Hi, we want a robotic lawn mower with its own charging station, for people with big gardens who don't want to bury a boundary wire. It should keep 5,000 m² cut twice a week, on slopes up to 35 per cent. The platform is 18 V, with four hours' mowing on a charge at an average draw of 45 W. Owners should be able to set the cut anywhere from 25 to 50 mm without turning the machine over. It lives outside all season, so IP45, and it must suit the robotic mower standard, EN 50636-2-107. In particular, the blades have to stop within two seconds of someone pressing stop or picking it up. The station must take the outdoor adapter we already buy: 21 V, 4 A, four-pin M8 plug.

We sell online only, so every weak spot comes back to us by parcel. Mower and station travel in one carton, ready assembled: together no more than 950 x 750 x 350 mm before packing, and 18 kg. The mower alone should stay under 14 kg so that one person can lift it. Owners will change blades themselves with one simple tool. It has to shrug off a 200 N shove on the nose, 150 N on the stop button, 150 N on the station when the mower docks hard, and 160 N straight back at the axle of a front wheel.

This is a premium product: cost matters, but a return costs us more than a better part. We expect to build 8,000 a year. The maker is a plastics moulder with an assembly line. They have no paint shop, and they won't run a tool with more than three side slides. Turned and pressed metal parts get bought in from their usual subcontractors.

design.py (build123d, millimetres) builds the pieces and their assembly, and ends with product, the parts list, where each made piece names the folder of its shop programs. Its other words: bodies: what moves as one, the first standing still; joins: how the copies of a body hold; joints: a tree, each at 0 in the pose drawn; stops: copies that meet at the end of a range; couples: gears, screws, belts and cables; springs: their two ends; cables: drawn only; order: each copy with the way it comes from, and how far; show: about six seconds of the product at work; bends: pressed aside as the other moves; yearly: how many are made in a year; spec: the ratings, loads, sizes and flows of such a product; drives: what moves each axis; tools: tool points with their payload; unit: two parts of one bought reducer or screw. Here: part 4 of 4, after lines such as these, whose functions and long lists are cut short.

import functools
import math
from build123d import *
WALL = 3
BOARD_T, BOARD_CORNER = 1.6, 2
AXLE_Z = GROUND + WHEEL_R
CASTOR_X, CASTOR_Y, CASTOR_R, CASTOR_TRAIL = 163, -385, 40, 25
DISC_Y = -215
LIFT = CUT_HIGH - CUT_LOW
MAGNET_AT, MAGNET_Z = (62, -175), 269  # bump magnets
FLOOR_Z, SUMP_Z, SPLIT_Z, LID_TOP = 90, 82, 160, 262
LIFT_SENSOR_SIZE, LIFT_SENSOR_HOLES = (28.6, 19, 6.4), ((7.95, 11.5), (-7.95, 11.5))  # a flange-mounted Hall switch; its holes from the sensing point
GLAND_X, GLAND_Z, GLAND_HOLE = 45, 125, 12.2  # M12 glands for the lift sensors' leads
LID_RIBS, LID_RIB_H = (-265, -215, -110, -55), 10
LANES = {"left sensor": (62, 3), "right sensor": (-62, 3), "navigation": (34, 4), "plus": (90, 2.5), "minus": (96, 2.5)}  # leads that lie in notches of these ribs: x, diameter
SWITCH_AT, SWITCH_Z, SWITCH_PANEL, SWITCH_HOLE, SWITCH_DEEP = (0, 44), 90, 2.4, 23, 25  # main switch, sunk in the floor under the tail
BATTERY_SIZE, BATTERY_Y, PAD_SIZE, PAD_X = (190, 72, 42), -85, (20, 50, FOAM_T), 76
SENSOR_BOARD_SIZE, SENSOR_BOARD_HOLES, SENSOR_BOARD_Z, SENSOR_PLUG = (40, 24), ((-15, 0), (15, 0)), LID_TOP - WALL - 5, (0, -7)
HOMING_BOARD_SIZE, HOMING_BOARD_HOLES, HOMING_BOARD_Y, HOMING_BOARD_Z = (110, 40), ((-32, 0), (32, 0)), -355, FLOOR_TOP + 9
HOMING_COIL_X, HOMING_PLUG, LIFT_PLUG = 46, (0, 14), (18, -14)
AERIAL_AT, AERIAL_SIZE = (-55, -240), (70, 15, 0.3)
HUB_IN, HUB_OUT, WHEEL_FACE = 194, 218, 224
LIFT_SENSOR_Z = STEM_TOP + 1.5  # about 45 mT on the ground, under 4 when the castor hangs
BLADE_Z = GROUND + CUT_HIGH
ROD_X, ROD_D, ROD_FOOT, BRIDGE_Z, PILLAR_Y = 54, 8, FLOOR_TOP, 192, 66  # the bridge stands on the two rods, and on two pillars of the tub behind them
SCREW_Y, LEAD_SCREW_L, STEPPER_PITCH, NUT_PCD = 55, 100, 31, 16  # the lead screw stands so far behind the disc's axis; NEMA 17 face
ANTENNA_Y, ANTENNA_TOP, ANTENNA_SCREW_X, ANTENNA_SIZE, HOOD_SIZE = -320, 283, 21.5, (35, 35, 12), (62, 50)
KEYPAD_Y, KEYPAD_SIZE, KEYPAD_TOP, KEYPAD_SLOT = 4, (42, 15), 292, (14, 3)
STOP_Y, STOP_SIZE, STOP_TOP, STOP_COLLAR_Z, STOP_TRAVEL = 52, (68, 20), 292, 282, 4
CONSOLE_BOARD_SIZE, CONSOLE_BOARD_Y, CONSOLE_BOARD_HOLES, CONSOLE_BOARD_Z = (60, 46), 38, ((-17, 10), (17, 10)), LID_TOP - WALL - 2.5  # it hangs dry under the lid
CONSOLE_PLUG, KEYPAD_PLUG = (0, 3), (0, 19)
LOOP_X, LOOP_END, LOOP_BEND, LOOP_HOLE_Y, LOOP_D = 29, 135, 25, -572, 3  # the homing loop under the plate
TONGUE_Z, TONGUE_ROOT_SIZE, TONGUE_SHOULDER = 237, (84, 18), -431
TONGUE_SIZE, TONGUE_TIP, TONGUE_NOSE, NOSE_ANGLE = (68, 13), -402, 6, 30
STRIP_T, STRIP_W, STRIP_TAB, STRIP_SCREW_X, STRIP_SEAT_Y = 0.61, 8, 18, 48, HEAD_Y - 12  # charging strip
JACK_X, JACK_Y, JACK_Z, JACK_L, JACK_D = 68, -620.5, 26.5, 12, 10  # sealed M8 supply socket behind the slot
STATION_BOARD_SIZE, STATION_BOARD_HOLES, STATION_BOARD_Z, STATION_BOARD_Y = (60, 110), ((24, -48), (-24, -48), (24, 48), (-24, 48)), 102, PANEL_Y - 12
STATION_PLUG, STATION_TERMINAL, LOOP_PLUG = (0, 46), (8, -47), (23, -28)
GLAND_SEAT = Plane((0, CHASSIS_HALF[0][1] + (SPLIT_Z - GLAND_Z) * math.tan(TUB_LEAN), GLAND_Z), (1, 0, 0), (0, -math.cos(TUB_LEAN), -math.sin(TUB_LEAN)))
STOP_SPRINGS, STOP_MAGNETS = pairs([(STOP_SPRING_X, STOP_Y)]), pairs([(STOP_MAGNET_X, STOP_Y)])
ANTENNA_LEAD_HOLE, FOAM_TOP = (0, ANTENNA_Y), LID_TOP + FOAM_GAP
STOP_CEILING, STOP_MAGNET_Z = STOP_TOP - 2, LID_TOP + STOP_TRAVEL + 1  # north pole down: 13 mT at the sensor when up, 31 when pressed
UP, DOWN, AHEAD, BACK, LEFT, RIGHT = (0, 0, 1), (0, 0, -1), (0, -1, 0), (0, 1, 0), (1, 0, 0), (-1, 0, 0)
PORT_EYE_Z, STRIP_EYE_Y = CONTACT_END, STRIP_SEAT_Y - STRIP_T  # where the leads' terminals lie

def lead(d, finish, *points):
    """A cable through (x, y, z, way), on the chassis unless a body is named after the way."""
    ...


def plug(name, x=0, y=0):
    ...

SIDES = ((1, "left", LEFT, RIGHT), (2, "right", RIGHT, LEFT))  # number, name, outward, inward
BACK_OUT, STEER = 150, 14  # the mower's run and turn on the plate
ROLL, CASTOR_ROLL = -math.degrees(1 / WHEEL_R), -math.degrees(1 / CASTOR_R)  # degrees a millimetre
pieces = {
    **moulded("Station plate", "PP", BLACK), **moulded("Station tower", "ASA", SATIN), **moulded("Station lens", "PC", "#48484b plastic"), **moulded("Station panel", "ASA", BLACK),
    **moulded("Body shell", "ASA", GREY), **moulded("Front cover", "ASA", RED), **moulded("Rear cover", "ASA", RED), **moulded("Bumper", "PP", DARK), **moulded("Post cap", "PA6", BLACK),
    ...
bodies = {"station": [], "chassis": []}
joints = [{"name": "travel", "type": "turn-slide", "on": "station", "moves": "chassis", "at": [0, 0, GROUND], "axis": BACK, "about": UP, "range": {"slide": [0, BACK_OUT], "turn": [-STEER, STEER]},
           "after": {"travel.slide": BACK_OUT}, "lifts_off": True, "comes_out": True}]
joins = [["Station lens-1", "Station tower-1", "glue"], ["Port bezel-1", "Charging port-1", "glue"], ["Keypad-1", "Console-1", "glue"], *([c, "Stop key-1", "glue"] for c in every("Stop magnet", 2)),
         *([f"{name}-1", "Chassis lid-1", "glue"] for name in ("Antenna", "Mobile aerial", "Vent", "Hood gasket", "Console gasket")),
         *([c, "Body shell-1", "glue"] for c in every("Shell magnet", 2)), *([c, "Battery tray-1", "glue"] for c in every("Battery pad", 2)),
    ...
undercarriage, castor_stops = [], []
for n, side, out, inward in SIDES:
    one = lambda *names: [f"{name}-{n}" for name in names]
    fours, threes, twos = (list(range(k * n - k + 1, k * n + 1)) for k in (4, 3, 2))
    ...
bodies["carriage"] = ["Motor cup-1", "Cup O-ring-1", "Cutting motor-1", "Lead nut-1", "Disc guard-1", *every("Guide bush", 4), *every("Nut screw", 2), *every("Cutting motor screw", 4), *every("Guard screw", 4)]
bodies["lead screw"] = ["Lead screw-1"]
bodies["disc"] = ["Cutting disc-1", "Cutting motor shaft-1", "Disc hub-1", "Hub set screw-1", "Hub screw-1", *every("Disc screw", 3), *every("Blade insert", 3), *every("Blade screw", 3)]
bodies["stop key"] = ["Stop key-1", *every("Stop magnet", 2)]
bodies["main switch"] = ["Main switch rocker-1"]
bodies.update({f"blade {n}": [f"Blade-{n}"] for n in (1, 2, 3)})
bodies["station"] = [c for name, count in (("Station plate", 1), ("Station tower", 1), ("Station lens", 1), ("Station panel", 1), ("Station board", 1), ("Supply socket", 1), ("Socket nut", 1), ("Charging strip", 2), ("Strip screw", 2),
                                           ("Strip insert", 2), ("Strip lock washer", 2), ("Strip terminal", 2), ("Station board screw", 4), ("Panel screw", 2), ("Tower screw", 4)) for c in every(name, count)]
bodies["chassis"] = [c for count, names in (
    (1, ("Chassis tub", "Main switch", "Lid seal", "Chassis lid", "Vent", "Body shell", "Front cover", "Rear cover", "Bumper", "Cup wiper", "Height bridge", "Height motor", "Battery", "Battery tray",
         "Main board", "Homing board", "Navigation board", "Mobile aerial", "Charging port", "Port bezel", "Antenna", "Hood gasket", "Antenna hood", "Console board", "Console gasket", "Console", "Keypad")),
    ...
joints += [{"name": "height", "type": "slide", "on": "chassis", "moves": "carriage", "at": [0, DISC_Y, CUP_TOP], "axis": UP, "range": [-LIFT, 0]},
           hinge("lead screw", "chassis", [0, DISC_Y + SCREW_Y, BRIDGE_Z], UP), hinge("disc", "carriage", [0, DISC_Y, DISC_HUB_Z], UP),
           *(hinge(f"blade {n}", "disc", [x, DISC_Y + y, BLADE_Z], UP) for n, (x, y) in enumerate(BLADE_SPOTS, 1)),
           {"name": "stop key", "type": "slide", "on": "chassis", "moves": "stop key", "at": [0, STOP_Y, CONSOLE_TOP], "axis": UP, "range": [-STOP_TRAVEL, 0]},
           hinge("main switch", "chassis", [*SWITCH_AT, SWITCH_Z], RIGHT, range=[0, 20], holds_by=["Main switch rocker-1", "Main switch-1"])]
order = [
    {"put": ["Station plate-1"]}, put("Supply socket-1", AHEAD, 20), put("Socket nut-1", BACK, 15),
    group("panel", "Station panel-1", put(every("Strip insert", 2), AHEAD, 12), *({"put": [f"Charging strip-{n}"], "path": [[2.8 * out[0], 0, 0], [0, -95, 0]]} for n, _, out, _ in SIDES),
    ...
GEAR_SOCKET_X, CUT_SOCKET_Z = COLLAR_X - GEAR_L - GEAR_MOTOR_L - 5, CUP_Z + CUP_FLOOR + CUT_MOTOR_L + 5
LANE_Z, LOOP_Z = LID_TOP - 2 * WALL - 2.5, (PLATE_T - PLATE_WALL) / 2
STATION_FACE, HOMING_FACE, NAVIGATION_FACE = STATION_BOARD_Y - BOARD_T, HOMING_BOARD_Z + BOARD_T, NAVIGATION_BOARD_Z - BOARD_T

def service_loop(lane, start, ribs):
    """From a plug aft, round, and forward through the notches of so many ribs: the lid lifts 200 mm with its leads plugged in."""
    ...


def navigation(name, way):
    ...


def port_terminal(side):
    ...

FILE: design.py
def loop_side(s):
    """One half of the homing loop, from its plug to its far end; it is run backward on the right."""
    points = ((LOOP_PLUG[0], STATION_FACE, STATION_BOARD_Z + LOOP_PLUG[1], AHEAD), (LOOP_X, LOOP_HOLE_Y - 7, 48, DOWN), (LOOP_X, LOOP_HOLE_Y - 7, 18, DOWN), (LOOP_X, LOOP_HOLE_Y + 9, LOOP_Z, BACK),
              (LOOP_X, LOOP_HOLE_Y + 40, LOOP_Z, BACK), (LOOP_X, LOOP_END - LOOP_BEND, LOOP_Z, BACK), (LOOP_X - LOOP_BEND, LOOP_END, LOOP_Z, RIGHT))
    return [(s * x, y, z, (u, s * v, s * w), "station") for x, y, z, (u, v, w) in points][::s]


cables = [
    *(lead(d, colour, plug(name, 0, y), (95.5, BATTERY_Y + way, top, LEFT), (105, BATTERY_Y + way, 152, DOWN), (106, BATTERY_Y + way, 126, DOWN), (BATTERY_SIZE[0] / 2, BATTERY_Y + way, 114, RIGHT))
      for d, colour, name, y, way, top in ((3, "red", "battery", 2.5, 0, 172), (3, "black", "battery", -2.5, -5, 172), (2, "white", "thermistor", 0, -9, 180))),
    *(lead(3, "red", plug("switch", 0, 2.5 * s), (70 + 2 * s, -20, 188, (-0.5, 0.85, 0)), (SWITCH_AT[0], SWITCH_AT[1] + 3.5 * s, SWITCH_Z + SWITCH_DEEP + 22, DOWN),
           (SWITCH_AT[0], SWITCH_AT[1] + 3.5 * s, SWITCH_Z + SWITCH_DEEP, DOWN)) for s in (1, -1)),
    *(lead(5, "black", plug(side), (s * 30, -25, 190, (-s * 0.6, 0.8, 0)), (s * 10, 0, 155, DOWN), (s * GEAR_SOCKET_X, 0, AXLE_Z + 12, out)) for _, side, out, _ in SIDES for s in out[:1]),
    lead(5, "black", plug("cutter"), (-50, -126, 200, (0, -0.2, 0.98)), (-38, -175, 236, (0.3, -0.95, 0)), (-12, DISC_Y, CUT_SOCKET_Z + 20, DOWN, "carriage"), (-12, DISC_Y, CUT_SOCKET_Z, DOWN, "carriage")),
    lead(3, "black", plug("height"), (-12, -112, 203, UP), (0, DISC_Y + SCREW_Y + 27, BRIDGE_Z + WALL + 29, AHEAD)),
    lead(4.5, "black", plug("console"), (-8, -20, 200, (-0.3, 0.95, 0)), (-28, 30, 204, BACK), (0, 56, 208, LEFT), (24, 25, 212, AHEAD), (6, -2, 216, RIGHT), (-4, 16, 222, (0.2, 0.9, 0.3)),
         (0, CONSOLE_BOARD_Y - CONSOLE_PLUG[1], CONSOLE_BOARD_Z - BOARD_T, UP)),  # its spare turn is the lid's slack
    lead(0.3, "white", (0, KEYPAD_Y, KEYPAD_TOP - 4, DOWN), (0, KEYPAD_Y, LID_TOP - WALL, DOWN), (0, CONSOLE_BOARD_Y - KEYPAD_PLUG[1] - 3, CONSOLE_BOARD_Z - BOARD_T - 1, BACK)),
    *(lead(LANES[name][1], "black", *service_loop(name, plug(name), 2), (x, -136, 238, (0, -0.6, -0.8)), (x, -154, 228, AHEAD), (x, MAGNET_AT[1] - SENSOR_PLUG[1], SENSOR_BOARD_Z - BOARD_T, UP))
      for name in ("left sensor", "right sensor") for x in LANES[name][:1]),
    lead(LANES["navigation"][1], "grey", *service_loop("navigation", plug("navigation"), 3), (34, -242, 234, (0, -0.6, -0.8)), (34, -262, 222, AHEAD), navigation("main", UP)),
    lead(1.1, "grey", (*ANTENNA_LEAD_HOLE, LID_TOP, DOWN), (*ANTENNA_LEAD_HOLE, NAVIGATION_FACE - 2, DOWN), (6, ANTENNA_Y - 3, NAVIGATION_FACE - 8, LEFT), navigation("antenna", LEFT)),
    lead(1.1, "grey", (*AERIAL_AT, LID_TOP - WALL - 1, AHEAD), (-42, LID_RIBS[0], NAVIGATION_FACE - 4, (0.6, -0.8, 0)), navigation("aerial", AHEAD)),
    lead(LANES["plus"][1], "red", *service_loop("plus", plug("charge", 2), 4), (80, -318, 220, (-0.3, -0.8, -0.5)), (58, -365, 198, AHEAD), port_terminal(1)),
    lead(LANES["minus"][1], "black", *service_loop("minus", plug("charge", -2), 4), (76, -325, 205, (-0.6, -0.6, -0.5)), (0, -355, 190, RIGHT), (-40, -372, 195, (-0.8, -0.5, 0.3)), port_terminal(-1)),
    lead(4, "black", plug("homing"), (76, -140, 176, (0.7, -0.7, 0)), (90, -215, 160, (0, -0.95, -0.3)), (30, -320, 135, (-0.7, -0.7, 0)), (HOMING_PLUG[0], HOMING_BOARD_Y + HOMING_PLUG[1], HOMING_FACE, DOWN)),
    *(lead(3, "black", (s * (CASTOR_X - LIFT_SENSOR_SIZE[0] / 2), CASTOR_Y, LIFT_SENSOR_Z + LIFT_SENSOR_SIZE[2] / 2, inward), (s * 134, -401, 181, (-s * 0.3, -0.95, 0)), (s * 122, -428, 160, (-s * 0.5, -0.3, -0.8)),
           (s * 66, -450, GLAND_Z, inward), *((*GLAND_SEAT.from_local_coords((s * GLAND_X, 0, z)), -GLAND_SEAT.z_dir) for z in (24, -10)), (s * LIFT_PLUG[0], HOMING_BOARD_Y + LIFT_PLUG[1], HOMING_FACE, DOWN))
      for _, _, out, inward in SIDES for s in out[:1]),
    *(lead(2.5, colour, (s * 2, STATION_FACE, STATION_BOARD_Z + STATION_PLUG[1], AHEAD, "station"), (s * 4, -568, 178, UP, "station"), (s * 6, -515, 224, (0, 0.9, 0.45), "station"),
           (s * (STRIP_SCREW_X - 15), STRIP_EYE_Y - 1.8, TONGUE_Z, (s, 0, 0), "station")) for s, colour in ((1, "red"), (-1, "black"))),
    *(lead(2, colour, (JACK_X + s * 2, JACK_Y + JACK_L, JACK_Z, BACK, "station"), (46, -592 + s * 2, 36, RIGHT, "station"),
           (STATION_TERMINAL[0] + s * 2, STATION_FACE, STATION_BOARD_Z + STATION_TERMINAL[1], BACK, "station")) for s, colour in ((-1, "red"), (1, "black"))),
    lead(LOOP_D, "green", *loop_side(1), *loop_side(-1)),
]


SWIVEL = math.degrees(math.atan2(CASTOR_X, -CASTOR_Y))


def drive(back, turn=0):
    """The mower so far back out of its station and turned about its axle, every wheel having rolled."""
    pose, angle = {"travel.slide": back, "travel.turn": turn}, math.radians(turn)
    for _, side, out, _ in SIDES:
        pose[f"{side} wheel"] = (back + out[0] * HUB_IN * angle) * ROLL
        pose[f"{side} castor wheel"] = (back - math.hypot(CASTOR_X, CASTOR_Y) * angle) * CASTOR_ROLL
    return pose


def castors(turning):
    """The castors trail straight, or square to the middle of the axle."""
    return {f"{side} castor.turn": (90 + out[0] * SWIVEL) * turning for _, side, out, _ in SIDES}


product = {
    "name": "Wire-free robotic lawn mower with charging station",
    "yearly": 8000,
    "pieces": pieces,
    "bodies": bodies,
    "joins": joins,
    "joints": joints,
    "stops": [{"joint": "height", "at": 0, "between": ["Guide bush-1", "Height bridge-1"]}, {"joint": "height", "at": -LIFT, "between": ["Guide bush-3", "Chassis tub-1"]},
              {"joint": "stop key", "at": 0, "between": ["Stop key-1", "Console-1"]}, {"joint": "stop key", "at": -STOP_TRAVEL, "between": ["Stop key-1", "Chassis lid-1"]}, *castor_stops],
    "couples": [{"follows": "lead screw", "drive": "height", "ratio": -180, "between": ["Lead screw-1", "Lead nut-1"], "unit": True}],
    "springs": [{"copy": f"Stop spring-{n}", "from": ["chassis", [x, y, LID_TOP]], "to": ["stop key", [x, y, STOP_CEILING]]} for n, (x, y) in enumerate(STOP_SPRINGS, 1)],
    "bends": [[f"Charging spring-{n}", f"Charging strip-{n}"] for n in (1, 2)],
    "drives": [*({"joint": f"{side} wheel", "by": [f"Gear motor-{n}", f"Gear motor shaft-{n}"], "rated": 4, "peak": 9, "speed": 330, "brake": False} for n, side, _, _ in SIDES),
               {"joint": "disc", "by": ["Cutting motor-1", "Cutting motor shaft-1"], "rated": 0.22, "peak": 0.29, "speed": 15000, "brake": False},
               {"joint": "height", "by": ["Height motor-1", "Lead nut-1"], "rated": 120, "peak": 160, "speed": 10, "brake": False}],
    "tools": [{"on": "Cutting disc-1", "at": [0, DISC_Y, BLADE_Z], "payload_kg": 0}],
    "cables": cables,
    "order": order,
    "show": [{"move": drive(BACK_OUT), "seconds": 1.3}, {"move": {**castors(True), "height": -LIFT, "disc": 720}, "seconds": 1},
             {"move": {**drive(BACK_OUT, STEER), "disc": 1800}, "seconds": 1}, {"move": {**drive(BACK_OUT, -STEER), "disc": 3600}, "seconds": 1.5},
             {"move": {**drive(BACK_OUT), "disc": 4320}, "seconds": 0.8}, {"move": {**castors(False), "height": 0, "disc": 4680}, "seconds": 0.6}, {"move": drive(0), "seconds": 1.2}],
    "spec": {"grams": 15000, "volts": 18, "watts": 45, "run_hours": 4, "ip": 45,  # the mass is an estimate: mower 12 kg, station 3 kg
             "loads": [{"joint": "left wheel", "newton_metres": 9}, {"on": "Bumper-1", "newtons": 200, "way": BACK, "at": [0, -500, 100]}, {"on": "Stop key-1", "newtons": 150, "way": DOWN},
                       {"on": "Station panel-1", "newtons": 150, "way": AHEAD, "at": [0, TONGUE_TIP, TONGUE_Z]}, {"on": "Castor wheel-1", "newtons": 160, "way": BACK}]},
}
